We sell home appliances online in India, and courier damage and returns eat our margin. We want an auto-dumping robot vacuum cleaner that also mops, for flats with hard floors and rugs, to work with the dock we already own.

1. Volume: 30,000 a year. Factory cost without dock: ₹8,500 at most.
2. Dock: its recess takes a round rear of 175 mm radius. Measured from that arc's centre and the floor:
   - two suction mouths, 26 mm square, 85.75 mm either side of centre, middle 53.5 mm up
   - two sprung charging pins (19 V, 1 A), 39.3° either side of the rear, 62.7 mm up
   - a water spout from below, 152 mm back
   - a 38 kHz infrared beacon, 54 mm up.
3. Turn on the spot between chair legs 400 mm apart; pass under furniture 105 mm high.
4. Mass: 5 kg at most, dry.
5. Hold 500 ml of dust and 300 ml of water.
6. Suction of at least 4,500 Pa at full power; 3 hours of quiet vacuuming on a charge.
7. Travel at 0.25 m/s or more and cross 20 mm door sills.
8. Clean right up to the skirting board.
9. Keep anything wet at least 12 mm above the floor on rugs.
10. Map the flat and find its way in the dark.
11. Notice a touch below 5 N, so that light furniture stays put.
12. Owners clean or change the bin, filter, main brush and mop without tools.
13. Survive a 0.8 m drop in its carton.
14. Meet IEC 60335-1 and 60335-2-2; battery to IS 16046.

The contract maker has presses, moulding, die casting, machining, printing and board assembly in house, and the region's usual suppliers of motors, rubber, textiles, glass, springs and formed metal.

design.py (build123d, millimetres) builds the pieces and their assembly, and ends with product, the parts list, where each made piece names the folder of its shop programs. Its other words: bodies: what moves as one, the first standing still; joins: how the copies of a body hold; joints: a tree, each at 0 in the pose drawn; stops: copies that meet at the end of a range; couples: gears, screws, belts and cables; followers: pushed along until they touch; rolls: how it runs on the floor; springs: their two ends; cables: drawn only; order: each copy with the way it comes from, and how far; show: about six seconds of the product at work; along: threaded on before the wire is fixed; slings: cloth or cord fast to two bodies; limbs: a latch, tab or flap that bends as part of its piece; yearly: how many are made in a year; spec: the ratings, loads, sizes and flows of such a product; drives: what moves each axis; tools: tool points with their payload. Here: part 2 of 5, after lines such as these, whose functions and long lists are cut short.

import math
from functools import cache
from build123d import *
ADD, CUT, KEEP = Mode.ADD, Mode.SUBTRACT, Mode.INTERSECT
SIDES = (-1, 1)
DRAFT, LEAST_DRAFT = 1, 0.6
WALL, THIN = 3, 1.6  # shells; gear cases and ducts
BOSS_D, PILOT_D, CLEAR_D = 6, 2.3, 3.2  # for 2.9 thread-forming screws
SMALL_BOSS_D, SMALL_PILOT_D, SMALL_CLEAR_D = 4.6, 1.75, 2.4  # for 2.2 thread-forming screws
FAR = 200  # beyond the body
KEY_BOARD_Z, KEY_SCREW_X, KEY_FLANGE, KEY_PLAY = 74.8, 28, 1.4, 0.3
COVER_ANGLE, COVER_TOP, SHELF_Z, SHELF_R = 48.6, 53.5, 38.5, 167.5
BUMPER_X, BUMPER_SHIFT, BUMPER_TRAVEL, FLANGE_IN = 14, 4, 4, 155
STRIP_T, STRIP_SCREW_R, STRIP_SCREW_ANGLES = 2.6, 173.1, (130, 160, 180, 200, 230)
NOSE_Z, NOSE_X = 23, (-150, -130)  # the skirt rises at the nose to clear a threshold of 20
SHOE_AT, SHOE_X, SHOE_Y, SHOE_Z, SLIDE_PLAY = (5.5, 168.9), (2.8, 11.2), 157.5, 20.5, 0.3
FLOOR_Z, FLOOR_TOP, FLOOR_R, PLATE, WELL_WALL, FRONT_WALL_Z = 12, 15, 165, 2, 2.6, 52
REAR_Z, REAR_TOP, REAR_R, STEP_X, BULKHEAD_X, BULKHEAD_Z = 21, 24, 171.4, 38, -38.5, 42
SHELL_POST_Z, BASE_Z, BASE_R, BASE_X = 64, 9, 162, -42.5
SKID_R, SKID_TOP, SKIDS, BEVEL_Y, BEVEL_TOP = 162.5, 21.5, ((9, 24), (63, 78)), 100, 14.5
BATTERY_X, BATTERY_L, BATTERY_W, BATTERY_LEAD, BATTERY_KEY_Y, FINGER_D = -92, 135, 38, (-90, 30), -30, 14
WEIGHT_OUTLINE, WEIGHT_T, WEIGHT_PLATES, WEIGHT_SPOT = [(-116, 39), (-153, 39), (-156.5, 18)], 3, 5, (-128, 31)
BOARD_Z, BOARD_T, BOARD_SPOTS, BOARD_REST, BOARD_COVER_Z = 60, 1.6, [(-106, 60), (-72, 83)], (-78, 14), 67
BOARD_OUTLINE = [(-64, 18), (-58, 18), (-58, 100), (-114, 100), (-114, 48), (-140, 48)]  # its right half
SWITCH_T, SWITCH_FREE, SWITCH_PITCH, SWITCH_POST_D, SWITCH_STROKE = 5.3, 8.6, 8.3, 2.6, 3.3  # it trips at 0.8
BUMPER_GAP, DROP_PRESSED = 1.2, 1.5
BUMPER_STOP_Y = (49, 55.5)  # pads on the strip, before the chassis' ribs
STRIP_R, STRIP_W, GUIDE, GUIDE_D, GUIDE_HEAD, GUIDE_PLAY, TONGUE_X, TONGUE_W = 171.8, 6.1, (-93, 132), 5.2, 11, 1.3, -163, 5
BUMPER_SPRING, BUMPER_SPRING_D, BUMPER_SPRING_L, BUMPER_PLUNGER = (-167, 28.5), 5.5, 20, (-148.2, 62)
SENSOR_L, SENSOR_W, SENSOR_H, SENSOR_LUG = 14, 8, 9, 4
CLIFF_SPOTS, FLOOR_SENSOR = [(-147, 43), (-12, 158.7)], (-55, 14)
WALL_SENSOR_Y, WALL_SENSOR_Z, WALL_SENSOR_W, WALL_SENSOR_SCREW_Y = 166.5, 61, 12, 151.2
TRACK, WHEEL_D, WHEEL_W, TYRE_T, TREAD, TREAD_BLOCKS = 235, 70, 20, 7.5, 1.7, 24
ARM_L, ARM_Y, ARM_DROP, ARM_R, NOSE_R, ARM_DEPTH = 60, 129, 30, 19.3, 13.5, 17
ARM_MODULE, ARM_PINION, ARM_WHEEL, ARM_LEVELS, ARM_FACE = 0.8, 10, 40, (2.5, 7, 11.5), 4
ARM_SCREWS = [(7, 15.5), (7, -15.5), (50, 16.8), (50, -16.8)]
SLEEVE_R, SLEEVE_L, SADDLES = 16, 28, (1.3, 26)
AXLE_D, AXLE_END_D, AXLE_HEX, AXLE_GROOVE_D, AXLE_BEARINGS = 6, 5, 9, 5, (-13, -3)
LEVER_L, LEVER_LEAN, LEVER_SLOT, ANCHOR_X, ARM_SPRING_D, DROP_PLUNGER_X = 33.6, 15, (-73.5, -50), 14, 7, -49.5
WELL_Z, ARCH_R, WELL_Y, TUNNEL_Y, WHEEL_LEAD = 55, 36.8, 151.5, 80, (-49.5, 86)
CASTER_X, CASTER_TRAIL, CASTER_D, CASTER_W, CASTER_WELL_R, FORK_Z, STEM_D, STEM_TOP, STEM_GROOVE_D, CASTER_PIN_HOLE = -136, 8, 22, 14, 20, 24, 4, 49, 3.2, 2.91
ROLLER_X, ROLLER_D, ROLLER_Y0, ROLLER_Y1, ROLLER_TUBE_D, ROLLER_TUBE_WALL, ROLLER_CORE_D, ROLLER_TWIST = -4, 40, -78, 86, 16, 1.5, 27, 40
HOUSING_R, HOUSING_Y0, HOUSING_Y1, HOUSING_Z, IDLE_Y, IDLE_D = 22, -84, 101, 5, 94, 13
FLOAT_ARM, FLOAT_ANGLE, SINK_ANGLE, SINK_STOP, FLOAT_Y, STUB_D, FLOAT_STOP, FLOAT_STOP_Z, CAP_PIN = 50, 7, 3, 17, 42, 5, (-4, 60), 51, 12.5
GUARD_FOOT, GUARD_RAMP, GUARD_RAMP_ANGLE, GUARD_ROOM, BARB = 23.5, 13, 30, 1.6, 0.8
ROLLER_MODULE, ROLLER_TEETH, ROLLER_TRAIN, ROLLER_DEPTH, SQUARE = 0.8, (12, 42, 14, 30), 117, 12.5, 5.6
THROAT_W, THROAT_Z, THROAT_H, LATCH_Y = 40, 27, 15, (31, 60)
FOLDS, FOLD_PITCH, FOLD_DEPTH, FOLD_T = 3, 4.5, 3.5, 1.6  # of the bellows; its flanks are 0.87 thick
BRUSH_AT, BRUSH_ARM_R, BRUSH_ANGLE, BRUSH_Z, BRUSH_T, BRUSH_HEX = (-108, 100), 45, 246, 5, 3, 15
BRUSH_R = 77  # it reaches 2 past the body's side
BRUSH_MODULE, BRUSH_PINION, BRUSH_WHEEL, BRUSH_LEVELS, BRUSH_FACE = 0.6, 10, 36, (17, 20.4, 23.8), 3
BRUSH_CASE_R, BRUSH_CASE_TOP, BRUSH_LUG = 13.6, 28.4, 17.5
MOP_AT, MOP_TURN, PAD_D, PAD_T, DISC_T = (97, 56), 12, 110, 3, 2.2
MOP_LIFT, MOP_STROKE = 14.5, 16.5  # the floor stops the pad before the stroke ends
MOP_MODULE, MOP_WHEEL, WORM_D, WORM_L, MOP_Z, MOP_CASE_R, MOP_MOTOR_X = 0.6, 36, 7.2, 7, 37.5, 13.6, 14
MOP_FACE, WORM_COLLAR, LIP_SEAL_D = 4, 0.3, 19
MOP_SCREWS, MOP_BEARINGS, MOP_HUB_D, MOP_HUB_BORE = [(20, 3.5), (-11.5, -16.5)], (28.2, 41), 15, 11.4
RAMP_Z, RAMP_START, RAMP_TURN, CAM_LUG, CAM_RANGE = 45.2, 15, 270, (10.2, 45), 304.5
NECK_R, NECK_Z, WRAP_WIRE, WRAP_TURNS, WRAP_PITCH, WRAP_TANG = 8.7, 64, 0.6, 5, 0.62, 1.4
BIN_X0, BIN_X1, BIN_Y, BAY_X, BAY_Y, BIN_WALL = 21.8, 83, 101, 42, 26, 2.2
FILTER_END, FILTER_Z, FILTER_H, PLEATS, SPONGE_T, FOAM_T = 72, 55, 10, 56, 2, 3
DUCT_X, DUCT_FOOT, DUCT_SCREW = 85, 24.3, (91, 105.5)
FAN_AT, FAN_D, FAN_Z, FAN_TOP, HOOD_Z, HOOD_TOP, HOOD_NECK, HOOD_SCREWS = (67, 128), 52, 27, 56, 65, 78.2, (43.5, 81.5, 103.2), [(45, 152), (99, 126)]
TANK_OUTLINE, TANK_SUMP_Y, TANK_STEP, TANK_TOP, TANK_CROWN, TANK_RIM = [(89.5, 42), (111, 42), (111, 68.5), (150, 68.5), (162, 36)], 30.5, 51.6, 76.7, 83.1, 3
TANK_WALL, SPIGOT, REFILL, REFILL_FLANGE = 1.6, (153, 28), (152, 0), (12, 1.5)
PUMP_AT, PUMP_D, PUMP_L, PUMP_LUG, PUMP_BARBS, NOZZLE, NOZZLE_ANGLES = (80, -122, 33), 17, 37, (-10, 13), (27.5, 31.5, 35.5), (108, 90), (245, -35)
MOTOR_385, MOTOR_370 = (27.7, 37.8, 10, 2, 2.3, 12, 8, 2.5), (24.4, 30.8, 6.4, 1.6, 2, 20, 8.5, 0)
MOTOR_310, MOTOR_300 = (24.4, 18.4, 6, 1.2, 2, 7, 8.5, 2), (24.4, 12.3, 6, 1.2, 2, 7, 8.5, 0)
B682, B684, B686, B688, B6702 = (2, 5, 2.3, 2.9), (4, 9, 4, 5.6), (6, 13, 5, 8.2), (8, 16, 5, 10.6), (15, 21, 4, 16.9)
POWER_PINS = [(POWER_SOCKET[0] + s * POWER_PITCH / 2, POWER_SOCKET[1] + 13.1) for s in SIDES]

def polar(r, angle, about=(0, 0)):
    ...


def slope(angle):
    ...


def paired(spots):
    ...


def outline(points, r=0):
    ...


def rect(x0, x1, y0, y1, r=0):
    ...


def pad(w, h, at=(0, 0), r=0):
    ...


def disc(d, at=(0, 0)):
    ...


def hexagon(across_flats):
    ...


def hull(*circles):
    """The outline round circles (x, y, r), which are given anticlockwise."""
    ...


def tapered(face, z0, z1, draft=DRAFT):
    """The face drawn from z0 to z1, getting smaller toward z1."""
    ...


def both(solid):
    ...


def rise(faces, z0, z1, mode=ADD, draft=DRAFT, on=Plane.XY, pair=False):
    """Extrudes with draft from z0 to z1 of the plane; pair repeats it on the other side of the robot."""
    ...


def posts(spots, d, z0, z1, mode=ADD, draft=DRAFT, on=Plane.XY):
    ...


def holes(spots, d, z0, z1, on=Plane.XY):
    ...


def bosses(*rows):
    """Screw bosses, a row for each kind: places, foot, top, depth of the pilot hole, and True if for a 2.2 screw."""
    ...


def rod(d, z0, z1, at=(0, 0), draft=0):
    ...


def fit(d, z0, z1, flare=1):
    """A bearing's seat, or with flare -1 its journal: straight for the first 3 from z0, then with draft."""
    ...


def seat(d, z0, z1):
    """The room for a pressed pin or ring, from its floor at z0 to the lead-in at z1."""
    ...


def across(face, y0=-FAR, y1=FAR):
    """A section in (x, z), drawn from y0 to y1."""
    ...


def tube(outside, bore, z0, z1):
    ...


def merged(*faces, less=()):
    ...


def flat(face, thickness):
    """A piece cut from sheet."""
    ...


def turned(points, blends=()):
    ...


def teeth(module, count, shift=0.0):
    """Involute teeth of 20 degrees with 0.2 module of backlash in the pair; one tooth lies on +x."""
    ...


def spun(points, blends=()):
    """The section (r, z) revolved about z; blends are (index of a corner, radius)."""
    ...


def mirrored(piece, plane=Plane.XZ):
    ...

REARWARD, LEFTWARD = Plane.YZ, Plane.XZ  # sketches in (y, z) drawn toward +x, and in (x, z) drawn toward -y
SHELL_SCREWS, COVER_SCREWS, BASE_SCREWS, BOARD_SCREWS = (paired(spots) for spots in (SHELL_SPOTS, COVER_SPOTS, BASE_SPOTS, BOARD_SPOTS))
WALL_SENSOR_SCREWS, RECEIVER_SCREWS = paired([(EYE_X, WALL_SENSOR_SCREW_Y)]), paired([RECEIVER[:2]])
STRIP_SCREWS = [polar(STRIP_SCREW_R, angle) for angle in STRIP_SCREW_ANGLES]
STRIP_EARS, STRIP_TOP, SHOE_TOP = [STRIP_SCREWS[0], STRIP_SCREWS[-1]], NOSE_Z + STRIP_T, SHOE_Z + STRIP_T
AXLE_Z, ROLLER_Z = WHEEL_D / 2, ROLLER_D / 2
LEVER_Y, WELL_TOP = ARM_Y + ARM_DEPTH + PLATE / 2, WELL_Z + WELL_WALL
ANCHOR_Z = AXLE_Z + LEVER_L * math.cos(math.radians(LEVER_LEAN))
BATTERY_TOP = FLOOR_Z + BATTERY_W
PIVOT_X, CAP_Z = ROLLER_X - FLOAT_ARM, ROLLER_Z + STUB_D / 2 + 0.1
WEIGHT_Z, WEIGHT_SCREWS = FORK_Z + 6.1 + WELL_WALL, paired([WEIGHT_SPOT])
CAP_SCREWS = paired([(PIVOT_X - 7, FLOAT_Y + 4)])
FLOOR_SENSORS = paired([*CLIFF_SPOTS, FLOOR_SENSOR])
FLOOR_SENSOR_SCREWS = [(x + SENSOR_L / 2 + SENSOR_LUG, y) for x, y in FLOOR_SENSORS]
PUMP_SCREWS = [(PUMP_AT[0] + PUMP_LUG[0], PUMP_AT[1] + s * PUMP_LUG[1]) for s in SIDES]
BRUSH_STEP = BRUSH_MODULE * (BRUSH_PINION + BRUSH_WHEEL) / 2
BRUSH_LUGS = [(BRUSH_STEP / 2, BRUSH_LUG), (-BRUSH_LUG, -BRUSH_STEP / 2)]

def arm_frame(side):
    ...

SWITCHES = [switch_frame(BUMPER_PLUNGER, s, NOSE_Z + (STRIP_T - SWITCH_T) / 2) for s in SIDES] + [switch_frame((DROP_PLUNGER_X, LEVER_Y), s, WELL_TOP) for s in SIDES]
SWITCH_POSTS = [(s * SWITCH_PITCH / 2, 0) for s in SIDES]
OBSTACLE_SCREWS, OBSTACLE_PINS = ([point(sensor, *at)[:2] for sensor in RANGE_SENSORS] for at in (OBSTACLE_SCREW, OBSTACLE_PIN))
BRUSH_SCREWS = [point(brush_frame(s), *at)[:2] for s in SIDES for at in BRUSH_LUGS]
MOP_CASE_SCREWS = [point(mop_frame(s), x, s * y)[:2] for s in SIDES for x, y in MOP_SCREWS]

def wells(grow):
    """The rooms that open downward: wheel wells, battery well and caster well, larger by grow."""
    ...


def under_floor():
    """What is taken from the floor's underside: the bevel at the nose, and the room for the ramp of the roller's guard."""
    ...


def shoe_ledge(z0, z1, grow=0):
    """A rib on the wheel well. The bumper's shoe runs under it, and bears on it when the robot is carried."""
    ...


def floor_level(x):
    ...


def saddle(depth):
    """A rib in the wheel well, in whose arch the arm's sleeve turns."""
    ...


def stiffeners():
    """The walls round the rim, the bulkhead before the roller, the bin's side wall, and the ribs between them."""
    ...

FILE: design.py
@cache
def make_chassis():
    split_x, (spring_x, spring_y) = STEP_X + WELL_WALL, BUMPER_SPRING
    abutment, neck = spring_x + BUMPER_SPRING_L, FOLD_T + 0.1
    sink_z = ROLLER_Z - 3.5 - (SINK_STOP + 1) * slope(SINK_ANGLE)
    with BuildPart() as chassis:
        # Floors and wells
        rise(merged(disc(2 * FLOOR_R), less=[rect(split_x, FAR, -FAR, FAR)]), FLOOR_Z, FLOOR_TOP, draft=0)
        rise(merged(disc(2 * REAR_R), less=[rect(-FAR, STEP_X + 0.15, -FAR, FAR)]), REAR_Z, REAR_TOP, draft=0)
        step = LEFTWARD.location * tapered(outline([(STEP_X, FLOOR_TOP), (split_x, FLOOR_TOP), (split_x + 0.15, REAR_Z), (STEP_X + 0.15, REAR_Z)]), -FAR, FAR, 0)
        add([step & spun([(0, FLOOR_TOP), (FLOOR_R, FLOOR_TOP), (FLOOR_R + 0.1, REAR_Z), (0, REAR_Z)]), *wells(WELL_WALL)])
        add(wells(0), mode=CUT)
        add([*(rib for depth in SADDLES for rib in both(saddle(depth))), *both(tapered(pad(6, 2.5, (0, ARM_Y + 0.8)), WELL_Z + 0.1, AXLE_Z + ARM_R, 0))])
        # Ribs, seats and hollow posts
        add([*stiffeners(), rod(8, FORK_Z + 8, STEM_TOP, (CASTER_X, 0), DRAFT),
             *both(tapered(merged(rect(abutment - 13, abutment + 1.9, spring_y - 4.9, spring_y + 4.9), less=[rect(-FAR, abutment - 0.15, spring_y - 2.9, spring_y + 2.9)]), FLOOR_TOP, NOSE_Z + 5)),
             *both(tapered(rect(abutment - 12, abutment + 0.5, spring_y - 0.9, spring_y + 0.9), FLOOR_TOP, NOSE_Z - 1.7)),
             *both(tapered(merged(disc(GUIDE_D, GUIDE), pad(GUIDE_HEAD, 2, GUIDE), pad(2, GUIDE_HEAD, GUIDE)), FLOOR_TOP, NOSE_Z, 0)), *both(rod(GUIDE_D, NOSE_Z, STRIP_TOP + SLIDE_PLAY, GUIDE)),
             *both(shoe_ledge(SHOE_TOP + SLIDE_PLAY, WELL_Z)), *[rod(1.6, FRONT_WALL_Z, FRONT_WALL_Z + 2, at) for at in OBSTACLE_PINS],
             *[frame * rod(SWITCH_POST_D + 2.6, FLOOR_TOP - frame.position.Z, 0, at, DRAFT) for frame in SWITCHES[:2] for at in SWITCH_POSTS],
             *[pip for x, y in BOARD_SPOTS[1:] for pip in both(tapered(merged(disc(5.4, (x, y)), rect(x - 2.7, x + 2.7, TUNNEL_Y - 0.5, y)), WELL_Z + 0.1, WELL_Z - 2.8, 0))],
             *both(tapered(rect(PIVOT_X - 6, PIVOT_X + 7.5, FLOAT_Y + 1.6, FLOAT_Y + 5.3), FLOOR_TOP, CAP_Z)), *[rod(2, CAP_Z, CAP_Z + 2.5, (x + CAP_PIN, y)) for x, y in CAP_SCREWS],
             *both(tapered(pad(2, 6, (PIVOT_X + SINK_STOP, FLOAT_Y)), FLOOR_TOP, sink_z)),
             *both(tapered(pad(2, 8, BOARD_REST), BATTERY_TOP + WELL_WALL, BOARD_Z)),
             tapered(rect(STEP_X - 1, STEP_X + 1, -BAY_Y - 1.5, BAY_Y + 1.5), FLOOR_TOP, THROAT_Z + THROAT_H + 2, LEAST_DRAFT),
             *[tapered(rect(BIN_X1 - 0.3, TANK_OUTLINE[0][0] + 0.3, y - 1, y + 1), REAR_TOP, REAR_TOP + 3) for y in (-20, 20)],
             *both(tapered(rect(STEP_X + 4, STEP_X + 10, BIN_Y - 0.3, BIN_Y + 1.3), REAR_TOP, REAR_TOP + 2.5)),
             *[rod(11, floor_level(at[0]) + 1, SHELL_POST_Z, at, LEAST_DRAFT) for at in SHELL_SCREWS],
             *[rod(12.6, FLOOR_TOP, FLOOR_TOP + 2.4, at, DRAFT) for at in BASE_SCREWS], *[rod(BOSS_D, FLOOR_TOP + 2.4, FLOOR_TOP + 10.4, at, DRAFT) for at in BASE_SCREWS]])
        bosses((BRUSH_SCREWS, FLOOR_TOP, BRUSH_CASE_TOP - 0.2, 13), (FLOOR_SENSOR_SCREWS, FLOOR_TOP, FLOOR_Z + SENSOR_H - THIN, 6, True),
               (CAP_SCREWS, FLOOR_TOP, CAP_Z, 8.3), (BOARD_SCREWS[:2], BATTERY_TOP + WELL_WALL, BOARD_Z, 7), (BOARD_SCREWS[2:], WELL_TOP, BOARD_Z, 6.6),
               (paired([(ANCHOR_X, LEVER_Y)]), WELL_TOP, ANCHOR_Z - 0.6, 9.4), (MOP_CASE_SCREWS, REAR_TOP, MOP_Z - 0.2, 13), (COVER_SCREWS + paired([DUCT_SCREW]), REAR_TOP, SHELF_Z, 14),
               (HOOD_SCREWS, REAR_TOP, HOOD_Z, 10), (PUMP_SCREWS, REAR_TOP, PUMP_AT[2] - 1, 8.6), (WEIGHT_SCREWS, FLOOR_TOP, WEIGHT_Z, 17),
               (OBSTACLE_SCREWS, FLOOR_TOP, FRONT_WALL_Z, 12, True), (WALL_SENSOR_SCREWS, WELL_TOP, WALL_SENSOR_Z, 5.5, True))
        # Openings
        stub_seat = merged(disc(STUB_D + 0.2, (PIVOT_X, ROLLER_Z)), outline([(PIVOT_X - 2.6, ROLLER_Z), (PIVOT_X + 2.6, ROLLER_Z), (PIVOT_X + 2.7, 25), (PIVOT_X - 2.7, 25)]))
        through = lambda face: tapered(face, FLOOR_Z, FLOOR_TOP, 0)
        add(under_floor(), mode=CUT)
        add([through(rect(ROLLER_X - 29.5, ROLLER_X + 36, -HOUSING_Y1 - 1.5, HOUSING_Y1 + 1.5, 2)), *both(across(stub_seat, FLOAT_Y, FLOAT_Y + 6)),
             tapered(pad(6, THROAT_W + 2 * neck, (STEP_X, 0)), THROAT_Z + THROAT_H + 3, THROAT_Z - neck, 0),
             tapered(pad(8, TONGUE_W + 1, (TONGUE_X, 0)), FRONT_WALL_Z, NOSE_Z, LEAST_DRAFT), *both(through(rect(SHOE_X[0] - 0.3, SHOE_X[1] + 1.8, WELL_Y + WELL_WALL, FAR))),
             rod(REFILL_FLANGE[0] + 0.6, REAR_TOP, REAR_TOP - 0.85 * REFILL_FLANGE[1], REFILL),
             *[through(pad(SENSOR_L + 0.4, SENSOR_W + 0.4, at)) for at in FLOOR_SENSORS], *both(through(disc(11.6, BRUSH_AT))),
             *[rod(d, REAR_Z, REAR_TOP, at) for d, spots in ((17, paired([MOP_AT])), (3.91, paired([NOZZLE])), (7, [REFILL])) for at in spots],
             *[frame * rod(SWITCH_POST_D + 0.1, -1.7, 0, at) for frame in SWITCHES for at in SWITCH_POSTS],
             rod(STEM_D + 0.2, FORK_Z, STEM_TOP, (CASTER_X, 0)), tapered(pad(18, 8, BATTERY_LEAD, 2), BATTERY_TOP, BATTERY_TOP + 3, 0),
             *both(tapered(rect(*LEVER_SLOT, LEVER_Y - 1.6, LEVER_Y + 1.6), WELL_Z, WELL_TOP, 0)), *both(tapered(pad(9, 10, WHEEL_LEAD, 2), WELL_Z, WELL_TOP, 0)),
             *both(rod(PILOT_D, FLOOR_TOP, STRIP_TOP + SLIDE_PLAY, GUIDE)), *[rod(3.6, REAR_Z, HOOD_Z - 11.5, at, LEAST_DRAFT) for at in HOOD_SCREWS],
             *[cut for at in SHELL_SCREWS for cut in (rod(7.6, floor_level(at[0]), SHELL_POST_Z - PLATE, at, LEAST_DRAFT), rod(CLEAR_D, SHELL_POST_Z - PLATE, SHELL_POST_Z, at))],
             *[cut for at in BASE_SCREWS for cut in (rod(9.6, FLOOR_Z, FLOOR_Z + 3, at, DRAFT), rod(PILOT_D, FLOOR_Z + 3, FLOOR_TOP + 8.8, at))]], mode=CUT)
    return chassis.part


def skid_ring():
    """Slopes at 45 degrees from the underside up to the bumper's skirt, so that the nose rides up a threshold of 20."""
    tip, top, heel = SKID_R + SKID_TOP - BASE_Z, NOSE_Z - 0.4, SKID_R + 0.2
    return spun([(BASE_R - 2, BASE_Z), (SKID_R, BASE_Z), (tip, SKID_TOP), (tip, top), (heel + top - FLOOR_Z, top), (heel, FLOOR_Z), (BASE_R - 2, FLOOR_Z)])


@cache
def make_bottom_cover():
    clear = [rect(BASE_X, FAR, -FAR, FAR), disc(2 * CASTER_WELL_R, (CASTER_X, 0))] + [pad(SENSOR_L + 0.4, SENSOR_W + 0.4, at) for at in paired([FLOOR_SENSOR])] + [disc(8, at) for at in SHELL_SCREWS[:4]]
    tyre_x = polar(ARM_L, ARM_DROP)[0] - ARM_L - WHEEL_D / 2 - 2  # 2 ahead of the dropped tyre
    for s in SIDES:
        x, y = CLIFF_SPOTS[0]
        clear += [outline([(tyre_x, s * (BIN_Y + 4)), (0, s * (BIN_Y + 4)), (0, s * FAR), (-ARM_L - 2, s * FAR), (-ARM_L - 2, s * (ARM_Y - 0.2)), (tyre_x, s * (ARM_Y - 0.2))]),
                  disc(12.5, (BRUSH_AT[0], s * BRUSH_AT[1])), rect(-FAR, x + SENSOR_L / 2, s * y - SENSOR_W / 2, s * y + SENSOR_W / 2)]
    with BuildPart() as cover:
        rise(merged(disc(2 * BASE_R), less=clear), BASE_Z, FLOOR_Z, draft=0)
        add([skid for y0, y1 in SKIDS for skid in both(skid_ring() & tapered(rect(-FAR, 0, y0, y1), BASE_Z, NOSE_Z))])
        for depth in SADDLES:  # the lower halves of the arms' saddles
            blade = tapered(pad(20, 1.8, (-ARM_L, ARM_Y - depth)), FLOOR_Z, AXLE_Z - 12)
            add(both(blade - arm_frame(1) * rod(2 * (SLEEVE_R - (depth - 1) * slope(LEAST_DRAFT) + 0.15), -SLEEVE_L - 2, 1)))
        posts(BASE_SCREWS, 9.2, FLOOR_Z, FLOOR_Z + 3)
        posts(BASE_SCREWS, 6.4, BASE_Z, FLOOR_Z + 1.2, CUT)
        holes(BASE_SCREWS, CLEAR_D, FLOOR_Z, FLOOR_Z + 3)
    return cover.part


def make_bumper_strip():
    """The bumper's foot. Its tongue runs in the front wall. The ends of two wide slots stop it, and two pads that meet that wall before the switches are solid.
    A hit from the side swings it about the tongue, so that the tab on that side goes back onto its switch."""
    (guide_x, guide_y), (spring_x, spring_y), (tip_x, tip_y) = GUIDE, BUMPER_SPRING, BUMPER_PLUNGER
    centre, end = (-BUMPER_SHIFT, 0), guide_y + 6.5
    ends = outline([(-90, -end), (-FAR, -end), (-FAR, -FAR), (FAR, -FAR), (FAR, FAR), (-FAR, FAR), (-FAR, end), (-90, end)])
    seats = [pad(4, BUMPER_SPRING_D + 1, (spring_x + 2, s * spring_y)) for s in SIDES]
    arc = merged(disc(2 * STRIP_R, centre), less=[disc(2 * (STRIP_R - STRIP_W), centre), ends, *seats])
    tabs = [disc(SMALL_BOSS_D, at) for at in STRIP_EARS] + [rect(TONGUE_X - 8, TONGUE_X, -TONGUE_W / 2, TONGUE_W / 2, 0.5)]
    wall = disc(2 * (FLOOR_R - 0.1 - (NOSE_Z - FLOOR_TOP) * slope(LEAST_DRAFT)), (-BUMPER_TRAVEL, 0))
    for s in SIDES:
        tabs += [merged(rect(tip_x - 16, tip_x, *[s * y for y in BUMPER_STOP_Y]), less=[wall])]
        tabs += [rect(guide_x - 12.5, guide_x + 5.5, s * (guide_y - 6.5), s * end), pad(3, 8, (spring_x - 1.5, s * spring_y)), pad(14, 3.6, (spring_x + 3, s * spring_y)),
                 rect(tip_x - 13, tip_x - BUMPER_GAP, s * tip_y - 3, s * tip_y + 3)]
    with BuildPart() as strip:
        rise(merged(arc, *tabs), NOSE_Z, STRIP_TOP, draft=0)
        rise([pad(GUIDE_D + BUMPER_TRAVEL, GUIDE_D + 2 * GUIDE_PLAY, (guide_x - BUMPER_TRAVEL / 2, s * guide_y), 2) for s in SIDES], NOSE_Z, STRIP_TOP, CUT, 0)
        holes(STRIP_SCREWS, SMALL_CLEAR_D, NOSE_Z, STRIP_TOP)
    return strip.part


def make_bumper_shoe():
    """Lies in the corner at the bumper's end, and reaches in under the chassis' ledge."""
    with BuildPart() as shoe:
        rise(rect(SHOE_X[0] - SHOE_AT[0], SHOE_X[1] - SHOE_AT[0], SHOE_Y - SHOE_AT[1], 2.3, 0.8), 0, STRIP_T, draft=0)
        holes([(0, 0)], SMALL_CLEAR_D, 0, STRIP_T)
    return shoe.part


def make_weight_plate():
    """The stack goes over the caster's boss."""
    plan = outline(WEIGHT_OUTLINE + [(x, -y) for x, y in WEIGHT_OUTLINE[::-1]], 3)
    return flat(merged(plan, less=[disc(8.6, (CASTER_X, 0)), *[disc(3.5, at) for at in WEIGHT_SCREWS]]), WEIGHT_T)


def board_outline():
    return [(x, y) for x, y in BOARD_OUTLINE] + [(x, -y) for x, y in BOARD_OUTLINE[::-1]]


def make_main_board():
    return flat(merged(outline(board_outline(), 1), less=[pad(18, 8, BATTERY_LEAD, 1), *[disc(CLEAR_D, at) for at in BOARD_SCREWS], *[disc(2.7, at) for at in POWER_PINS]]), BOARD_T)


def make_board_cover():
    """Keeps dust and water off the main board; its four cups hold the board down."""
    top, foot = BOARD_COVER_Z + PLATE, BOARD_Z + BOARD_T
    with BuildPart() as cover:
        rise(outline(board_outline(), 1), BOARD_COVER_Z, top, draft=0)
        posts(BOARD_SCREWS, 9.2, BOARD_COVER_Z, foot)
        posts(BOARD_SCREWS, 6.4, top, foot + PLATE, CUT)
        holes(BOARD_SCREWS, CLEAR_D, foot, foot + PLATE)
    return cover.part


def make_key_board():
    return flat(merged(pad(2 * KEY_SCREW_X + 7, 25, r=1), less=[disc(SMALL_CLEAR_D, (s * KEY_SCREW_X, 0)) for s in SIDES]), BOARD_T)


# ---------------------------------------------------------------- wheel arms and caster

ARM_STEP = ARM_MODULE * (ARM_PINION + ARM_WHEEL) / 2
ARM_AXES = [(k * ARM_STEP, 0) for k in range(4)]
WHEEL_Z0 = (TRACK - WHEEL_W) / 2 - ARM_Y
PROFILE_SHIFT, GEAR_PLAY, PRESS, PIN_FLOOR = 0.4, 0.2, 0.02, 1


def arm_plan(less=0):
    return hull((0, 0, NOSE_R - less), (ARM_STEP, 0, ARM_R - less), (ARM_L, 0, ARM_R - less), (ARM_STEP, 0, ARM_R - less))


def make_arm_case():
    gear_feet = [level - GEAR_PLAY for level in ARM_LEVELS[:2]]
    with BuildPart() as case:
        rise(arm_plan(), 0, PLATE, draft=0)
        rise(arm_plan(), PLATE, ARM_DEPTH, draft=LEAST_DRAFT)
        rise(arm_plan(THIN + 0.1), ARM_DEPTH, PLATE, CUT, LEAST_DRAFT)
        add([rod(2 * SLEEVE_R, 0, PLATE), rod(2 * SLEEVE_R, 0, -SLEEVE_L, draft=LEAST_DRAFT), rod(17, 0, AXLE_BEARINGS[0], (ARM_L, 0), DRAFT),
             *[rod(6.2, PLATE, foot, at, DRAFT) for at, foot in zip(ARM_AXES[1:], gear_feet)]])
        bosses((ARM_SCREWS, 0, ARM_DEPTH, 12, True))
        add([rod(MOTOR_385[0] + 0.8, -SLEEVE_L, 0, draft=LEAST_DRAFT), rod(MOTOR_385[2] + 0.1, 0, PLATE), *[rod(2.8, 0, PLATE, (0, s * MOTOR_385[6])) for s in SIDES],
             *[Pos(*at) * seat(3 - PRESS, PIN_FLOOR, foot) for at, foot in zip(ARM_AXES[1:], gear_feet)], rod(B686[1] - 2, AXLE_BEARINGS[0], PLATE, (ARM_L, 0), 2 * DRAFT),
             *[Pos(ARM_L, 0) * seat(B686[1] - 0.04, *ends) for ends in ((AXLE_BEARINGS[0] + B686[2], AXLE_BEARINGS[0]), (AXLE_BEARINGS[1], PLATE))]], mode=CUT)
    return case.part


LEVER_TIP = polar(LEVER_L, 90 + LEVER_LEAN)


@cache
def make_left_arm_cover():
    """With the spring's lever, and the nose on it that works the drop switch."""
    top, gear_heads = ARM_DEPTH + PLATE, [level + 2 * ARM_FACE + 0.8 + GEAR_PLAY for level in ARM_LEVELS[:2]]
    nose = Vector(DROP_PLUNGER_X + ARM_L + DROP_PRESSED - 2, WELL_TOP + SWITCH_T / 2 - AXLE_Z).rotate(Axis.Z, ARM_DROP)
    with BuildPart() as cover:
        rise(merged(arm_plan(0.2), hull((0, 0, 6), (*LEVER_TIP, 3.2)), disc(4, (nose.X, nose.Y)), *[disc(SMALL_BOSS_D, at) for at in ARM_SCREWS]), ARM_DEPTH, top, draft=0)
        add([rod(4, top, WELL_Y - ARM_Y - 0.45, draft=DRAFT), *[rod(6.2, ARM_DEPTH, z, at, DRAFT) for at, head in zip(ARM_AXES[1:], gear_heads) for z in (head, top + PIN_FLOOR + 0.1)]])
        add([rod(2.4, ARM_DEPTH, top, LEVER_TIP), *[rod(SMALL_CLEAR_D, ARM_DEPTH, top, at) for at in ARM_SCREWS],
             *[Pos(*at) * seat(3 - PRESS, top + 0.1, head) for at, head in zip(ARM_AXES[1:], gear_heads)]], mode=CUT)
    return cover.part


def make_right_arm_cover():
    return mirrored(make_left_arm_cover())


def relieve(module, count, hub_r, z0, z1):
    """Thins a gear's web between hub and rim, from both faces."""
    rim_r, depth = module * (count / 2 - 4.2), (z1 - z0 - 1.8) / 2
    add([tube(2 * rim_r, 2 * hub_r, z0, z0 + depth), tube(2 * rim_r, 2 * hub_r, z1 - depth, z1)], mode=CUT)


def pinion(module, count, length, shaft_d):
    with BuildPart() as gear:
        extrude(teeth(module, count, PROFILE_SHIFT), length, dir=(0, 0, 1))
        holes([(0, 0)], shaft_d - 0.05, 0, length)
    return gear.part


def double_gear(module, wheel, small, face, length, pin_d):
    """A wheel on z = 0 with its pinion above it, or below if length is negative."""
    with BuildPart() as gear:
        extrude(teeth(module, wheel, -PROFILE_SHIFT), face, dir=(0, 0, 1))
        relieve(module, wheel, module * (small / 2 + 1.6), 0, face)
        extrude(Pos(0, 0, face if length > 0 else length) * teeth(module, small, PROFILE_SHIFT), abs(length), dir=(0, 0, 1))
        holes([(0, 0)], pin_d + 0.12, -abs(length), face + abs(length))
    return gear.part


def make_wheel_pinion():
    return pinion(ARM_MODULE, ARM_PINION, ARM_FACE + 0.6, MOTOR_385[4])


def make_arm_gear():
    return double_gear(ARM_MODULE, ARM_WHEEL, ARM_PINION, ARM_FACE, ARM_FACE + 0.8, 3)


def make_axle_gear():
    with BuildPart() as gear:
        extrude(teeth(ARM_MODULE, ARM_WHEEL, -PROFILE_SHIFT), ARM_FACE + 0.8, dir=(0, 0, 1))
        relieve(ARM_MODULE, ARM_WHEEL, AXLE_END_D, 0, ARM_FACE + 0.8)
        holes([(0, 0)], AXLE_END_D - 0.06, 0, ARM_FACE + 0.8)
    return gear.part


AXLE_HEAD, AXLE_GROOVE, AXLE_END = (WHEEL_Z0 + 0.2, WHEEL_Z0 + 3), (PLATE, PLATE + 0.75), ARM_LEVELS[2] + ARM_FACE + 0.8


def axle_shank(d=AXLE_D):
    r, end = d / 2, AXLE_END_D / 2
    return [(r, AXLE_HEAD[1]), (r, ARM_LEVELS[2] - 0.4), (end, ARM_LEVELS[2]), (end, AXLE_END - 0.4), (end - 0.4, AXLE_END), (0, AXLE_END)]


def make_axle():
    """The hexagon drives the hub; the small end is knurled for its gear."""
    with BuildPart() as axle:
        add(spun([(0, AXLE_HEAD[1]), *axle_shank()]))
        rise(hexagon(AXLE_HEX), *AXLE_HEAD, draft=0)
        add(tube(AXLE_D + 1, AXLE_GROOVE_D, *AXLE_GROOVE), mode=CUT)
    return axle.part


def hub_rim():
    return rod(WHEEL_D - 2 * TYRE_T, WHEEL_Z0, WHEEL_Z0 + WHEEL_W, draft=LEAST_DRAFT)


@cache
def make_wheel_hub():
    web = WHEEL_Z0 + WELL_WALL
    with BuildPart() as hub:
        add(hub_rim())
        posts([(0, 0)], WHEEL_D - 2 * TYRE_T - 7, WHEEL_Z0 + WHEEL_W, web, CUT, LEAST_DRAFT)
        add([rod(14.4, web, AXLE_HEAD[1] + PLATE, draft=DRAFT), rod(B686[3], web, AXLE_BEARINGS[0]),
             *[Rot(0, 0, 60 * k + 30) * tapered(rect(6.5, WHEEL_D / 2 - TYRE_T - 1, -0.6, 0.6), web, AXLE_HEAD[1] + 1.8) for k in range(6)]])
        rise(hexagon(AXLE_HEX + 0.1), WHEEL_Z0, AXLE_HEAD[1], CUT, 0)
        holes([(0, 0)], AXLE_D + 0.1, WHEEL_Z0, 0)
    return hub.part


def make_tyre():
    """Two staggered rows of blocks, moulded over the hub."""
    r, pitch, middle = WHEEL_D / 2, 360 / TREAD_BLOCKS, WHEEL_Z0 + WHEEL_W / 2
    with BuildSketch() as tread:
        with BuildLine():
            for k in range(TREAD_BLOCKS):
                a = k * pitch
                ThreePointArc(*[polar(r, a + f * pitch) for f in (-0.3, 0, 0.3)])
                Polyline(polar(r, a + 0.3 * pitch), polar(r - TREAD, a + 0.36 * pitch), polar(r - TREAD, a + 0.64 * pitch), polar(r, a + 0.7 * pitch))
        make_face()
    with BuildPart() as tyre:
        add([tapered(tread.face(), middle, WHEEL_Z0), Rot(0, 0, pitch / 2) * tapered(tread.face(), middle, WHEEL_Z0 + WHEEL_W)])
        add(hub_rim(), mode=CUT)
    return tyre.part


def make_caster_fork():
    z, half = CASTER_D / 2, CASTER_W / 2 + 0.3
    side = LEFTWARD.location * tapered(hull((-4, FORK_Z + 1, 4), (CASTER_TRAIL, z, 4), (CASTER_TRAIL + 1, FORK_Z + 1, 4)), -20, 20, 0)
    with BuildPart() as fork:
        posts([(0, 0)], 2 * CASTER_WELL_R - 4, FORK_Z, FORK_Z + PLATE, draft=0)
        posts([(0, 0)], 9, FORK_Z + PLATE, FORK_Z + 5.4)
        posts([(0, 0)], 6.4, FORK_Z + 5.4, FORK_Z + 6)  # a small thrust face, greased
        add(both(tapered(rect(-15, 15, half - 0.15, half + 2.8), FORK_Z, 0, LEAST_DRAFT) & side))
        holes([(0, 0)], STEM_D - 0.06, FORK_Z, FORK_Z + 6)
        holes([(CASTER_TRAIL, z)], CASTER_PIN_HOLE, -20, 20, LEFTWARD)
    return fork.part


def make_caster_wheel():
    r, half = CASTER_D / 2, CASTER_W / 2
    side = [(1.6, half), (3.3, half), (3.45, 1), (r - 3.6, 1), (r - 3.45, half - 0.3), (r - 2, half - 0.3)]
    with BuildPart() as wheel:
        with BuildSketch(Plane.XZ):
            with BuildLine():
                Polyline(*[(x, -z) for x, z in side[::-1]], *side)
                ThreePointArc(side[-1], (r, 0), (r - 2, 0.3 - half))
            make_face()
        revolve(axis=Axis.Z)
    return wheel.part


STEM_GROOVE = (STEM_TOP + 0.15, STEM_TOP + 0.8)


def stem_profile():
    r, end = STEM_D / 2, STEM_TOP + 3
    return [(0, FORK_Z - 1.4), (3.1, FORK_Z - 1.4), (3.5, FORK_Z - 1), (3.5, FORK_Z), (r, FORK_Z), (r, end - 0.4), (r - 0.4, end), (0, end)]


def make_caster_stem():
    with BuildPart() as stem:
        add(spun(stem_profile()))
        add(tube(STEM_D + 1, STEM_GROOVE_D, *STEM_GROOVE), mode=CUT)
    return stem.part


# ---------------------------------------------------------------- side brushes

BRUSH_AXES = [(0, -BRUSH_STEP), (BRUSH_STEP, -BRUSH_STEP), (BRUSH_STEP, 0), (0, 0)]  # motor, two double gears, brush
BRUSH_FLOOR, BRUSH_SEAT = FLOOR_TOP + THIN, BRUSH_Z + 1.5
BRUSH_GEAR_LEVELS = (BRUSH_LEVELS[2], BRUSH_LEVELS[1])


def brush_plan(less=0):
    return pad(BRUSH_STEP + 2 * (BRUSH_CASE_R - less), BRUSH_STEP + 2 * (BRUSH_CASE_R - less), (BRUSH_STEP / 2, -BRUSH_STEP / 2), BRUSH_CASE_R - less)


def make_brush_gear_case():
    feet = [level - BRUSH_FACE - 0.6 - GEAR_PLAY + 0.1 for level in BRUSH_GEAR_LEVELS]
    with BuildPart() as case:
        rise([brush_plan(), *[disc(9.6, at) for at in BRUSH_LUGS]], FLOOR_TOP, BRUSH_CASE_TOP, draft=0.8)
        rise(brush_plan(THIN), BRUSH_CASE_TOP, BRUSH_FLOOR, CUT, LEAST_DRAFT)
        add([rod(11.3, FLOOR_TOP, FLOOR_Z - 0.5, draft=DRAFT), rod(11.3, FLOOR_TOP, BRUSH_LEVELS[0] - 0.1), *[rod(4.4, BRUSH_FLOOR, foot, at, DRAFT) for at, foot in zip(BRUSH_AXES[1:], feet)]])
        add([fit(8.15, FLOOR_TOP, FLOOR_Z - 0.5), rod(8.15, FLOOR_TOP, BRUSH_LEVELS[0]), *[Pos(*at) * seat(2 - PRESS, FLOOR_TOP, foot) for at, foot in zip(BRUSH_AXES[1:], feet)],
             *[rod(BOSS_D + 0.5, FLOOR_TOP, BRUSH_CASE_TOP, at, LEAST_DRAFT) for at in BRUSH_LUGS]], mode=CUT)
    return case.part


def make_brush_gear_cover():
    top, heads = BRUSH_CASE_TOP + THIN, [level + BRUSH_FACE + GEAR_PLAY for level in BRUSH_GEAR_LEVELS]
    x, y = BRUSH_AXES[0]
    with BuildPart() as cover:
        rise(merged(brush_plan(0.15), *[disc(9.1, at) for at in BRUSH_LUGS]), BRUSH_CASE_TOP, top, draft=0)
        add([rod(6.4, BRUSH_CASE_TOP, 25, draft=DRAFT), *[rod(4.4, BRUSH_CASE_TOP, head, at, DRAFT) for at, head in zip(BRUSH_AXES[1:], heads)]])
        add([rod(4.15, 25, BRUSH_CASE_TOP), *[Pos(*at) * seat(2 - PRESS, top - 0.9, head) for at, head in zip(BRUSH_AXES[1:], heads)], rod(MOTOR_310[2] + 0.1, BRUSH_CASE_TOP, top, (x, y)),
             *[rod(2.2, BRUSH_CASE_TOP, top, (x, y + s * MOTOR_310[6])) for s in SIDES], *[rod(CLEAR_D, BRUSH_CASE_TOP, top, at) for at in BRUSH_LUGS]], mode=CUT)
    return cover.part


def make_brush_pinion():
    return pinion(BRUSH_MODULE, BRUSH_PINION, BRUSH_FACE + 0.8, MOTOR_310[4])


def make_brush_gear():
    return double_gear(BRUSH_MODULE, BRUSH_WHEEL, BRUSH_PINION, BRUSH_FACE, -BRUSH_FACE - 0.6, 2)

def make_brush_shaft():
    z0, z1, square_top = BRUSH_LEVELS[0], BRUSH_LEVELS[0] + BRUSH_FACE, BRUSH_SEAT + 3.6
    with BuildPart() as shaft:
        extrude(Pos(0, 0, z0) * teeth(BRUSH_MODULE, BRUSH_WHEEL, -PROFILE_SHIFT), BRUSH_FACE, dir=(0, 0, 1))
        add([rod(8, square_top, z0), tapered(pad(SQUARE, SQUARE, r=0.6), square_top, BRUSH_SEAT, 0), rod(4, z1, BRUSH_CASE_TOP - 0.2)])
        posts([(0, 0)], SMALL_PILOT_D + 0.05, BRUSH_SEAT, z1 + 1, CUT, LEAST_DRAFT)
    return shaft.part


def brush_hub():
    return tapered(hexagon(BRUSH_HEX), BRUSH_Z, BRUSH_Z + BRUSH_T, 0) + rod(11, BRUSH_Z + BRUSH_T, BRUSH_SEAT + 3.5, draft=DRAFT)


def make_side_brush():
    """The hard hub; the shaft's square drives it, so its screw carries no torque. Only soft arms and bristles stand outside the bumper."""
    with BuildPart() as brush:
        add(brush_hub())
        rise(pad(SQUARE + 0.1, SQUARE + 0.1, r=0.5), BRUSH_SEAT, BRUSH_SEAT + 4, CUT, 0)
        holes([(0, 0)], SMALL_CLEAR_D, BRUSH_Z, BRUSH_SEAT)
    return brush.part


def make_brush_arms():
    """Moulded over the hub; they fold back at a wall."""
    top = BRUSH_Z + BRUSH_T
    with BuildPart() as arms:
        rise([disc(24), *[Rot(0, 0, 120 * k) * hull((6, 0, 2.6), (BRUSH_ARM_R - 2.1, 0, 2.1)) for k in range(3)]], BRUSH_Z, top, draft=0)
        add(brush_hub(), mode=CUT)
        rise([Rot(0, 0, 120 * k) * rect(BRUSH_ARM_R - 9, BRUSH_ARM_R + 1, -1, 1) for k in range(3)], BRUSH_Z + 1, top, CUT, 0)
    return arms.part


def make_bristle_tuft():
    z = BRUSH_Z + 2
    with BuildPart() as tuft:
        for x, height, wide, thick in ((BRUSH_ARM_R + 0.2, z, 2, 2), (BRUSH_ARM_R + 12, z - 3.6, 3.6, 2.4), (BRUSH_R, 0.6, 4.6, 1.2)):
            with BuildSketch(Plane.YZ.offset(x)):
                with Locations((0, height)):
                    RectangleRounded(wide, thick, 0.5)
        loft(ruled=True)
        rise(rect(BRUSH_ARM_R - 9, BRUSH_ARM_R + 0.2, -1, 1), z - 1, z + 1, draft=0)
    return tuft.part


# ---------------------------------------------------------------- roller deck

ROLLER_FRAME = Plane((ROLLER_X, HOUSING_Y0, ROLLER_Z), x_dir=(1, 0, 0), z_dir=(0, -1, 0)).location
ROLLER_STEPS = ROLLER_MODULE * sum(ROLLER_TEETH[2:]) / 2, ROLLER_MODULE * sum(ROLLER_TEETH) / 2
ROLLER_AXES = [polar(ROLLER_STEPS[1], ROLLER_TRAIN), polar(ROLLER_STEPS[0], ROLLER_TRAIN), (0, 0)]  # motor, double gear, roller
ROLLER_MOTOR_SCREWS = [polar(s * MOTOR_385[6], ROLLER_TRAIN + 90, ROLLER_AXES[0]) for s in SIDES]
ROLLER_COVER_SCREWS = [polar(s * 21, ROLLER_TRAIN + 90, ROLLER_AXES[1]) for s in SIDES] + [polar(14.3, ROLLER_TRAIN + 50, ROLLER_AXES[0])]
ROLLER_LEVELS, ROLLER_BEARING_Z, SKIRT = (2.5, 7.5), -3, HOUSING_R + 3
THROAT_X = ROLLER_X + SKIRT


def along_roller(face, y0, y1):
    """A section about the roller's axis, drawn from y0 to y1."""
    return Pos(ROLLER_X, 0, ROLLER_Z) * LEFTWARD.location * tapered(face, -y1, -y0, 0)


def vault(r, half, lean):
    """A half circle over two legs that lean outward by lean at their feet."""
    low = HOUSING_Z - ROLLER_Z
    return merged(merged(disc(2 * r), less=[rect(-FAR, FAR, -FAR, 0)]), outline([(-half, 0), (-half - lean, low), (half + lean, low), (half, 0)]))


def throat_bore(x1):
    return REARWARD.location * tapered(pad(THROAT_W, THROAT_H, (0, THROAT_Z + THROAT_H / 2), 2), x1, ROLLER_X + 5, LEAST_DRAFT)


@cache
def make_roller_housing():
    outer_end = REARWARD.location * tapered(outline([(-FAR, 0), (HOUSING_Y1 - 0.3, 0), (HOUSING_Y1, ROLLER_Z), (HOUSING_Y1 - 0.4, 50), (-FAR, 50)]), -50, 50, 0)
    inner_end = REARWARD.location * tapered(outline([(-FAR, 0), (HOUSING_Y1 - THIN, 0), (HOUSING_Y1 - THIN - 0.6, 50), (-FAR, 50)]), -50, 50, 0)
    with BuildPart() as housing:
        add(along_roller(vault(SKIRT, SKIRT, -0.2), HOUSING_Y0, FAR) & outer_end)
        rise(rect(ROLLER_X + 3, THROAT_X, -THROAT_W / 2 - 4, THROAT_W / 2 + 4), ROLLER_Z, THROAT_Z + THROAT_H + 2.6, draft=LEAST_DRAFT)
        for z in (ROLLER_Z + 4, ROLLER_Z - 3.5):
            rise(rect(PIVOT_X - 3.5, ROLLER_X - HOUSING_R + 1, FLOAT_Y - 1.4, FLOAT_Y + 1.4), ROLLER_Z, z, pair=True)
        add(both(LEFTWARD.location * rod(STUB_D, -FLOAT_Y - 5, -FLOAT_Y, (PIVOT_X, ROLLER_Z))))
        add(along_roller(vault(HOUSING_R, HOUSING_R, 0.2), -FAR, FAR) & inner_end, mode=CUT)
        rib = tapered(pad(2 * SKIRT, 2, (ROLLER_X, IDLE_Y - 1)), ROLLER_Z + SKIRT, ROLLER_Z - 7, LEAST_DRAFT) & along_roller(vault(HOUSING_R + 1, HOUSING_R + 1, 0), 0, FAR)
        add(rib - along_roller(vault(IDLE_D / 2 + 0.05, IDLE_D / 2 + 0.05, 0.2), 0, FAR))  # the idle cap's fork
        add(throat_bore(THROAT_X), mode=CUT)
        rise([pad(4, 9, (ROLLER_X + way * (SKIRT + 1), y)) for way, y, _ in latch_windows()], ROLLER_Z + 10, ROLLER_Z, CUT)  # ledges for the guard's barbs
    return housing.part


def roller_plan(less=0):
    (motor, middle, roller), r = ROLLER_AXES, ROLLER_MODULE * ROLLER_TEETH[1] / 2 + 3.2
    return hull((*roller, 15.2 - less), (*middle, r - less), (*motor, NOSE_R - less), (*middle, r - less))


def make_roller_gear_case():
    """Its floor closes the left end of the housing."""
    with BuildPart() as case:
        rise(merged(vault(SKIRT, SKIRT, -0.2), roller_plan(), *[disc(SMALL_BOSS_D + 0.6, at) for at in ROLLER_COVER_SCREWS]), 0, PLATE)
        rise(roller_plan(0.1), PLATE, ROLLER_DEPTH, draft=0.8)
        rise(roller_plan(THIN + 0.1), ROLLER_DEPTH, PLATE, CUT, LEAST_DRAFT)
        rise(merged(vault(HOUSING_R - 0.05, HOUSING_R - 0.05, 0.2), less=[vault(HOUSING_R - 1.6, HOUSING_R - 1.6, 0.2)]), 0, -1.5)  # the weld's tongue
        add([rod(B688[1] + 4, 0, ROLLER_BEARING_Z - 1.2, draft=DRAFT), rod(6.2, -PIN_FLOOR, ROLLER_LEVELS[0] - GEAR_PLAY, ROLLER_AXES[1])])
        bosses((ROLLER_COVER_SCREWS, PLATE, ROLLER_DEPTH, 10, True))
        add([fit(B688[1] - 0.04, ROLLER_BEARING_Z, PLATE), rod(B688[1] - 2.5, -5, 0), Pos(*ROLLER_AXES[1]) * seat(3 - PRESS, 0, ROLLER_LEVELS[0] - GEAR_PLAY), rod(MOTOR_385[2] + 0.1, 0, PLATE, ROLLER_AXES[0]),
             *[rod(2.8, 0, PLATE, at) for at in ROLLER_MOTOR_SCREWS]], mode=CUT)
    return case.part


def make_roller_gear_cover():
    top = ROLLER_DEPTH + THIN
    with BuildPart() as cover:
        rise(merged(roller_plan(0.2), *[disc(SMALL_BOSS_D + 0.4, at) for at in ROLLER_COVER_SCREWS]), ROLLER_DEPTH, top, draft=0)
        add([rod(6.2, ROLLER_LEVELS[1] + ARM_FACE + GEAR_PLAY, top + 1.4, ROLLER_AXES[1])])
        add([Pos(*ROLLER_AXES[1]) * seat(3 - PRESS, top + 0.1, ROLLER_LEVELS[1] + ARM_FACE + GEAR_PLAY), *[rod(SMALL_CLEAR_D, ROLLER_DEPTH, top, at) for at in ROLLER_COVER_SCREWS]], mode=CUT)
    return cover.part


def make_roller_pinion():
    return pinion(ROLLER_MODULE, ROLLER_TEETH[0], ARM_FACE + 0.6, MOTOR_385[4])


def make_roller_gear():
    return double_gear(ROLLER_MODULE, *ROLLER_TEETH[1:3], ARM_FACE, ROLLER_LEVELS[0] - ROLLER_LEVELS[1], 3)


ROLLER_Z0, ROLLER_Z1 = HOUSING_Y0 - ROLLER_Y0, HOUSING_Y0 - ROLLER_Y1


def make_roller_drive_gear():
    """Output gear, journal and the square that turns the roller."""
    z0, z1, shoulder = ROLLER_LEVELS[0], ROLLER_LEVELS[1] - 0.5, ROLLER_Z0 + 0.3
    with BuildPart() as drive:
        extrude(Pos(0, 0, z0) * teeth(ROLLER_MODULE, ROLLER_TEETH[3], -PROFILE_SHIFT), z1 - z0, dir=(0, 0, 1))
        relieve(ROLLER_MODULE, ROLLER_TEETH[3], 5, z0, z1)
        add([rod(10, PLATE, z0), rod(B688[0] + 0.04, ROLLER_BEARING_Z, PLATE), rod(B688[0] + 0.04, ROLLER_BEARING_Z, shoulder, draft=2 * DRAFT),
             tapered(pad(SQUARE + 0.05, SQUARE + 0.05, r=0.6), shoulder, ROLLER_Z0 - 4.5, LEAST_DRAFT)])
        add([rod(2.8, ROLLER_Z0 - 4.5, z0, draft=LEAST_DRAFT), rod(3, z1, z0, draft=LEAST_DRAFT)], mode=CUT)
    return drive.part


ROLLER_L = ROLLER_Y1 - ROLLER_Y0 - 2 * THIN


def make_roller_tube():
    return turned([(ROLLER_TUBE_D / 2 - ROLLER_TUBE_WALL, -ROLLER_L / 2), (ROLLER_TUBE_D / 2, -ROLLER_L / 2), (ROLLER_TUBE_D / 2, ROLLER_L / 2), (ROLLER_TUBE_D / 2 - ROLLER_TUBE_WALL, ROLLER_L / 2)])


def chevron(r0, r1, thickness):
    """A fin that winds one way and then the other, so that it sweeps toward the middle."""
    half = Solid.extrude_linear_with_rotation(rect(r0, r1, -thickness / 2, thickness / 2), (0, 0, 0), (0, 0, ROLLER_L / 2), ROLLER_TWIST)
    return half + half.mirror(Plane.XY)


def make_roller_blades():
    fin = chevron(ROLLER_CORE_D / 2 - 1, ROLLER_D / 2 - 0.05, 1.4)
    with BuildPart() as blades:
        add(tube(ROLLER_CORE_D, ROLLER_TUBE_D, -ROLLER_L / 2, ROLLER_L / 2))
        add([Rot(0, 0, 120 * k) * fin for k in range(3)])
    return blades.part


def make_bristle_row():
    with BuildPart() as row:
        add(chevron(ROLLER_CORE_D / 2 - 1, ROLLER_D / 2 - 0.1, 3))
        add(Rot(0, 0, 180) * rod(ROLLER_CORE_D, -FAR, FAR), mode=CUT)
    return row.part


def roller_plug():
    """A flange on z = 0 and a spigot for the tube."""
    r = ROLLER_TUBE_D / 2 - ROLLER_TUBE_WALL - 0.03
    return spun([(0, 0), (ROLLER_CORE_D / 2 + 2, 0), (ROLLER_CORE_D / 2 + 2, THIN), (r, THIN), (r - 0.07, 7.5), (r - 0.5, 8), (0, 8)])


def make_drive_plug():
    with BuildPart() as plug:
        add(roller_plug())
        rise(pad(SQUARE + 0.25, SQUARE + 0.25, r=0.5), 0, 5, CUT, LEAST_DRAFT)
        posts([(0, 0)], 9, 8, 5, CUT)
    return plug.part


def make_idle_plug():
    with BuildPart() as plug:
        add(roller_plug())
        add([rod(5.5, 0, -2, draft=2 * DRAFT), fit(B684[0] + 0.04, -2, -6.4, -1)])
        posts([(0, 0)], 9.4, 8, THIN, CUT)
        posts([(0, 0)], 1.8, THIN, -2, CUT)
    return plug.part


def make_idle_cap():
    """Holds the idle bearing; z = 0 is the end of the roller."""
    end, floor, mouth = ROLLER_Y1 - IDLE_Y, -6, -1.7
    with BuildPart() as cap:
        posts([(0, 0)], IDLE_D, end, mouth, draft=LEAST_DRAFT)
        add([fit(B684[1] - 0.04, floor, mouth), rod(B684[1] - 1.8, floor, end + 1.2, draft=2 * DRAFT)], mode=CUT)
    return cap.part


def make_felt_ring():
    return flat(merged(disc(20), less=[disc(9)]), 2)


def latch_windows():
    """Under each barb, through the guard."""
    spots = [(way, s * y) for way, y in zip((1, -1), LATCH_Y) for s in SIDES]
    return [(way, y, tapered(pad(2.6, 8, (ROLLER_X + way * (SKIRT - 1.05), y)), HOUSING_Z - PLATE, HOUSING_Z, 0)) for way, y in spots]


def latch_width(y):
    return tapered(pad(4 * SKIRT, 8, (ROLLER_X, y)), HOUSING_Z, ROLLER_D)


def latch_profile(way):
    """Square barbs. The front pair are hooks; each of the rear pair turns back into a tab, and lets go when that is pinched forward."""
    top = ROLLER_Z + 0.05
    barb = [(0.4, top + 3.6), (-BARB, top + 0.7), (-BARB, top), (0.07, top), (0.25, HOUSING_Z)]
    back = [(1.55, HOUSING_Z), (1.75, top + 2), (5.8, top + 2), (6, HOUSING_Z + 1), (7.8, HOUSING_Z + 1), (7.5, top + 3.6)] if way > 0 else [(1.95, HOUSING_Z), (1.5, top + 3.6)]
    return outline([(way * (SKIRT + x), z - ROLLER_Z) for x, z in back + barb])


RAMP_FOOT = (ROLLER_X - GUARD_FOOT, HOUSING_Z - PLATE)
RAMP_TIP = (RAMP_FOOT[0] - GUARD_RAMP, RAMP_FOOT[1] + GUARD_RAMP * slope(GUARD_RAMP_ANGLE))


def guard_ramp():
    """Leads a threshold from the bottom cover down under the guard; its tip stays above that cover when the deck sinks."""
    (x0, z0), (x1, z1), wall = RAMP_FOOT, RAMP_TIP, ROLLER_X - SKIRT - 0.25
    side = outline([(x0 + 3, z0), RAMP_FOOT, RAMP_TIP, (x1, z1 + 0.8), (x1 + 2.5, z1 + 0.8), (wall, HOUSING_Z + 1.3), (wall, HOUSING_Z), (x0 + 3, HOUSING_Z)])
    return across(side) & tapered(rect(-FAR, FAR, HOUSING_Y0 + 0.6, HOUSING_Y1 - 0.1), z0, FLOOR_TOP)


def make_roller_guard():
    z0 = HOUSING_Z - PLATE
    with BuildPart() as guard:
        rise(rect(RAMP_FOOT[0], ROLLER_X + 28, HOUSING_Y0 + 0.5, HOUSING_Y1, 1.5), z0, HOUSING_Z, draft=0)
        chamfer(guard.faces().sort_by(Axis.Z)[0].edges(), 0.9)
        add(guard_ramp())
        rise(rect(ROLLER_X - 18, ROLLER_X + 18, ROLLER_Y0 - 1, ROLLER_Y1 + 1, 3), z0, HOUSING_Z, CUT, 0)
        add([window for *_, window in latch_windows()], mode=CUT)
        rise(pad(8, 8, (ROLLER_X + SKIRT + 5.55, LATCH_Y[0])), z0, HOUSING_Z, CUT, 0, pair=True)  # under the tabs
        add([along_roller(latch_profile(way), y - 4, y + 4) & latch_width(y) for way, y, _ in latch_windows()])
        rise(pad(9, 2, (ROLLER_X, IDLE_Y - 3.5)), HOUSING_Z, ROLLER_Z - IDLE_D / 2 - 0.05)  # under the idle cap
        rise(pad(9, 2.2, (ROLLER_X, IDLE_Y + 1.1)), HOUSING_Z, ROLLER_Z + 1, draft=LEAST_DRAFT)  # behind it
    return guard.part


def make_guard_lip():
    return flat(pad(5, ROLLER_Y1 - ROLLER_Y0, r=1), 2)


def make_pivot_cap():
    """A pin of the chassis keeps it from turning."""
    with BuildPart() as cap:
        rise(merged(disc(BOSS_D + 0.4), rect(0, CAP_PIN + 2.6, -2.3, 2.3, 1)), 0, WALL, draft=0)
        holes([(0, 0)], CLEAR_D, 0, WALL)
        holes([(CAP_PIN, 0)], 2.2, 0, WALL)
    return cap.part


BELLOWS_END = STEP_X + 2.3


def make_bellows():
    """From the housing's throat to the chassis' wall; the far flange carries the bin's gasket.
    Thin, deep folds in rubber of 30 Shore A: about 0.4 N/mm across, so that the deck floats by its own weight."""
    length, wall = BELLOWS_END - THROAT_X, STEP_X + 1 - THROAT_X
    ring = lambda grow, z: Pos(0, 0, z) * pad(THROAT_W + 2 * grow, THROAT_H + 2 * grow, r=2 + grow)
    folds = [(0, 0), *[(FOLD_DEPTH * (k % 2), 2.2 + k * FOLD_PITCH / 2) for k in range(2 * FOLDS + 1)], (0, length)]
    with BuildPart() as bellows:
        loft([ring(grow + FOLD_T, z) for grow, z in folds], ruled=True)
        add([tapered(ring(3, 0), 0, 1.5, 0), tapered(ring(2.8, 0), wall, length, 0)])
        loft([ring(grow, z) for grow, z in folds], ruled=True, mode=CUT)
    return bellows.part


def make_inlet_gasket():
    return flat(merged(pad(THROAT_W + 6, THROAT_H + 6, r=5), less=[pad(THROAT_W, THROAT_H, r=2)]), FOAM_T)


# ---------------------------------------------------------------- mop drives

WORM_Y = -(MOP_MODULE * MOP_WHEEL + WORM_D) / 2
MOP_FLOOR, MOP_PIN_Z = REAR_TOP + 1.2, RAMP_Z + MOP_STROKE + 1
WRAP_R, WRAP_Z = NECK_R + WRAP_WIRE / 2, NECK_Z + WRAP_WIRE / 2 + 0.05  # the middle of the wire's first turn
WORM_END_X = -WORM_L / 2 - WORM_COLLAR  # the face of the bearing that carries the worm's free end, and its thrust while the pad mops
CRADLES = (MOP_MOTOR_X + 2.5, MOP_MOTOR_X + 11)
MOP_MOTOR = Plane((MOP_MOTOR_X, WORM_Y, MOP_Z), x_dir=(0, 1, 0), z_dir=(-1, 0, 0)).location


def mop_plan(less):
    return merged(disc(2 * (MOP_CASE_R - less)), rect(-7.4 + less, MOP_MOTOR_X - less, WORM_Y - 6.6 + less, 1 - less, 2 - less))


def mop_half(plate, face, extra=()):
    """One half of the gear case: a plate, and walls and motor cradles that reach to the worm's axis."""
    span, lug = MOTOR_370[0] + 4, MOP_SCREWS[0][1]
    ears = [disc(9.5, at) for at in MOP_SCREWS]
    mouth, half = MOP_MOTOR_X - WORM_END_X, B682[1] / 2 + 1.1
    block = lambda less: rect(WORM_END_X - B682[2] - 2.4 + less, WORM_END_X, WORM_Y - half, WORM_Y + half - less)
    rise([mop_plan(0), rect(MOP_MOTOR_X - 1, CRADLES[1] + 1.2, WORM_Y - span / 2 - 0.2, lug + 0.2, 1), *ears, block(0), *extra], plate, face, draft=2 * DRAFT)
    rise([mop_plan(0.1), *[disc(9.3, at) for at in MOP_SCREWS], *[pad(2, span, (x, WORM_Y)) for x in CRADLES], rect(CRADLES[0] - 1, CRADLES[1] + 1, -1.6, lug)], face, MOP_Z, draft=0.8)
    rise(mop_plan(THIN), MOP_Z, face, CUT, LEAST_DRAFT)
    rise(block(0.1), face, MOP_Z, draft=0.8)
    add([MOP_MOTOR * rod(MOTOR_370[0] - 0.04, -MOTOR_370[1], 0), MOP_MOTOR * rod(MOTOR_370[2] + 0.1, -0.5, 2.5),
         MOP_MOTOR * rod(B682[1] - 0.04, mouth - 0.5, mouth + B682[2]), MOP_MOTOR * rod(B682[1] - 1.2, mouth, mouth + B682[2] + 0.7)], mode=CUT)
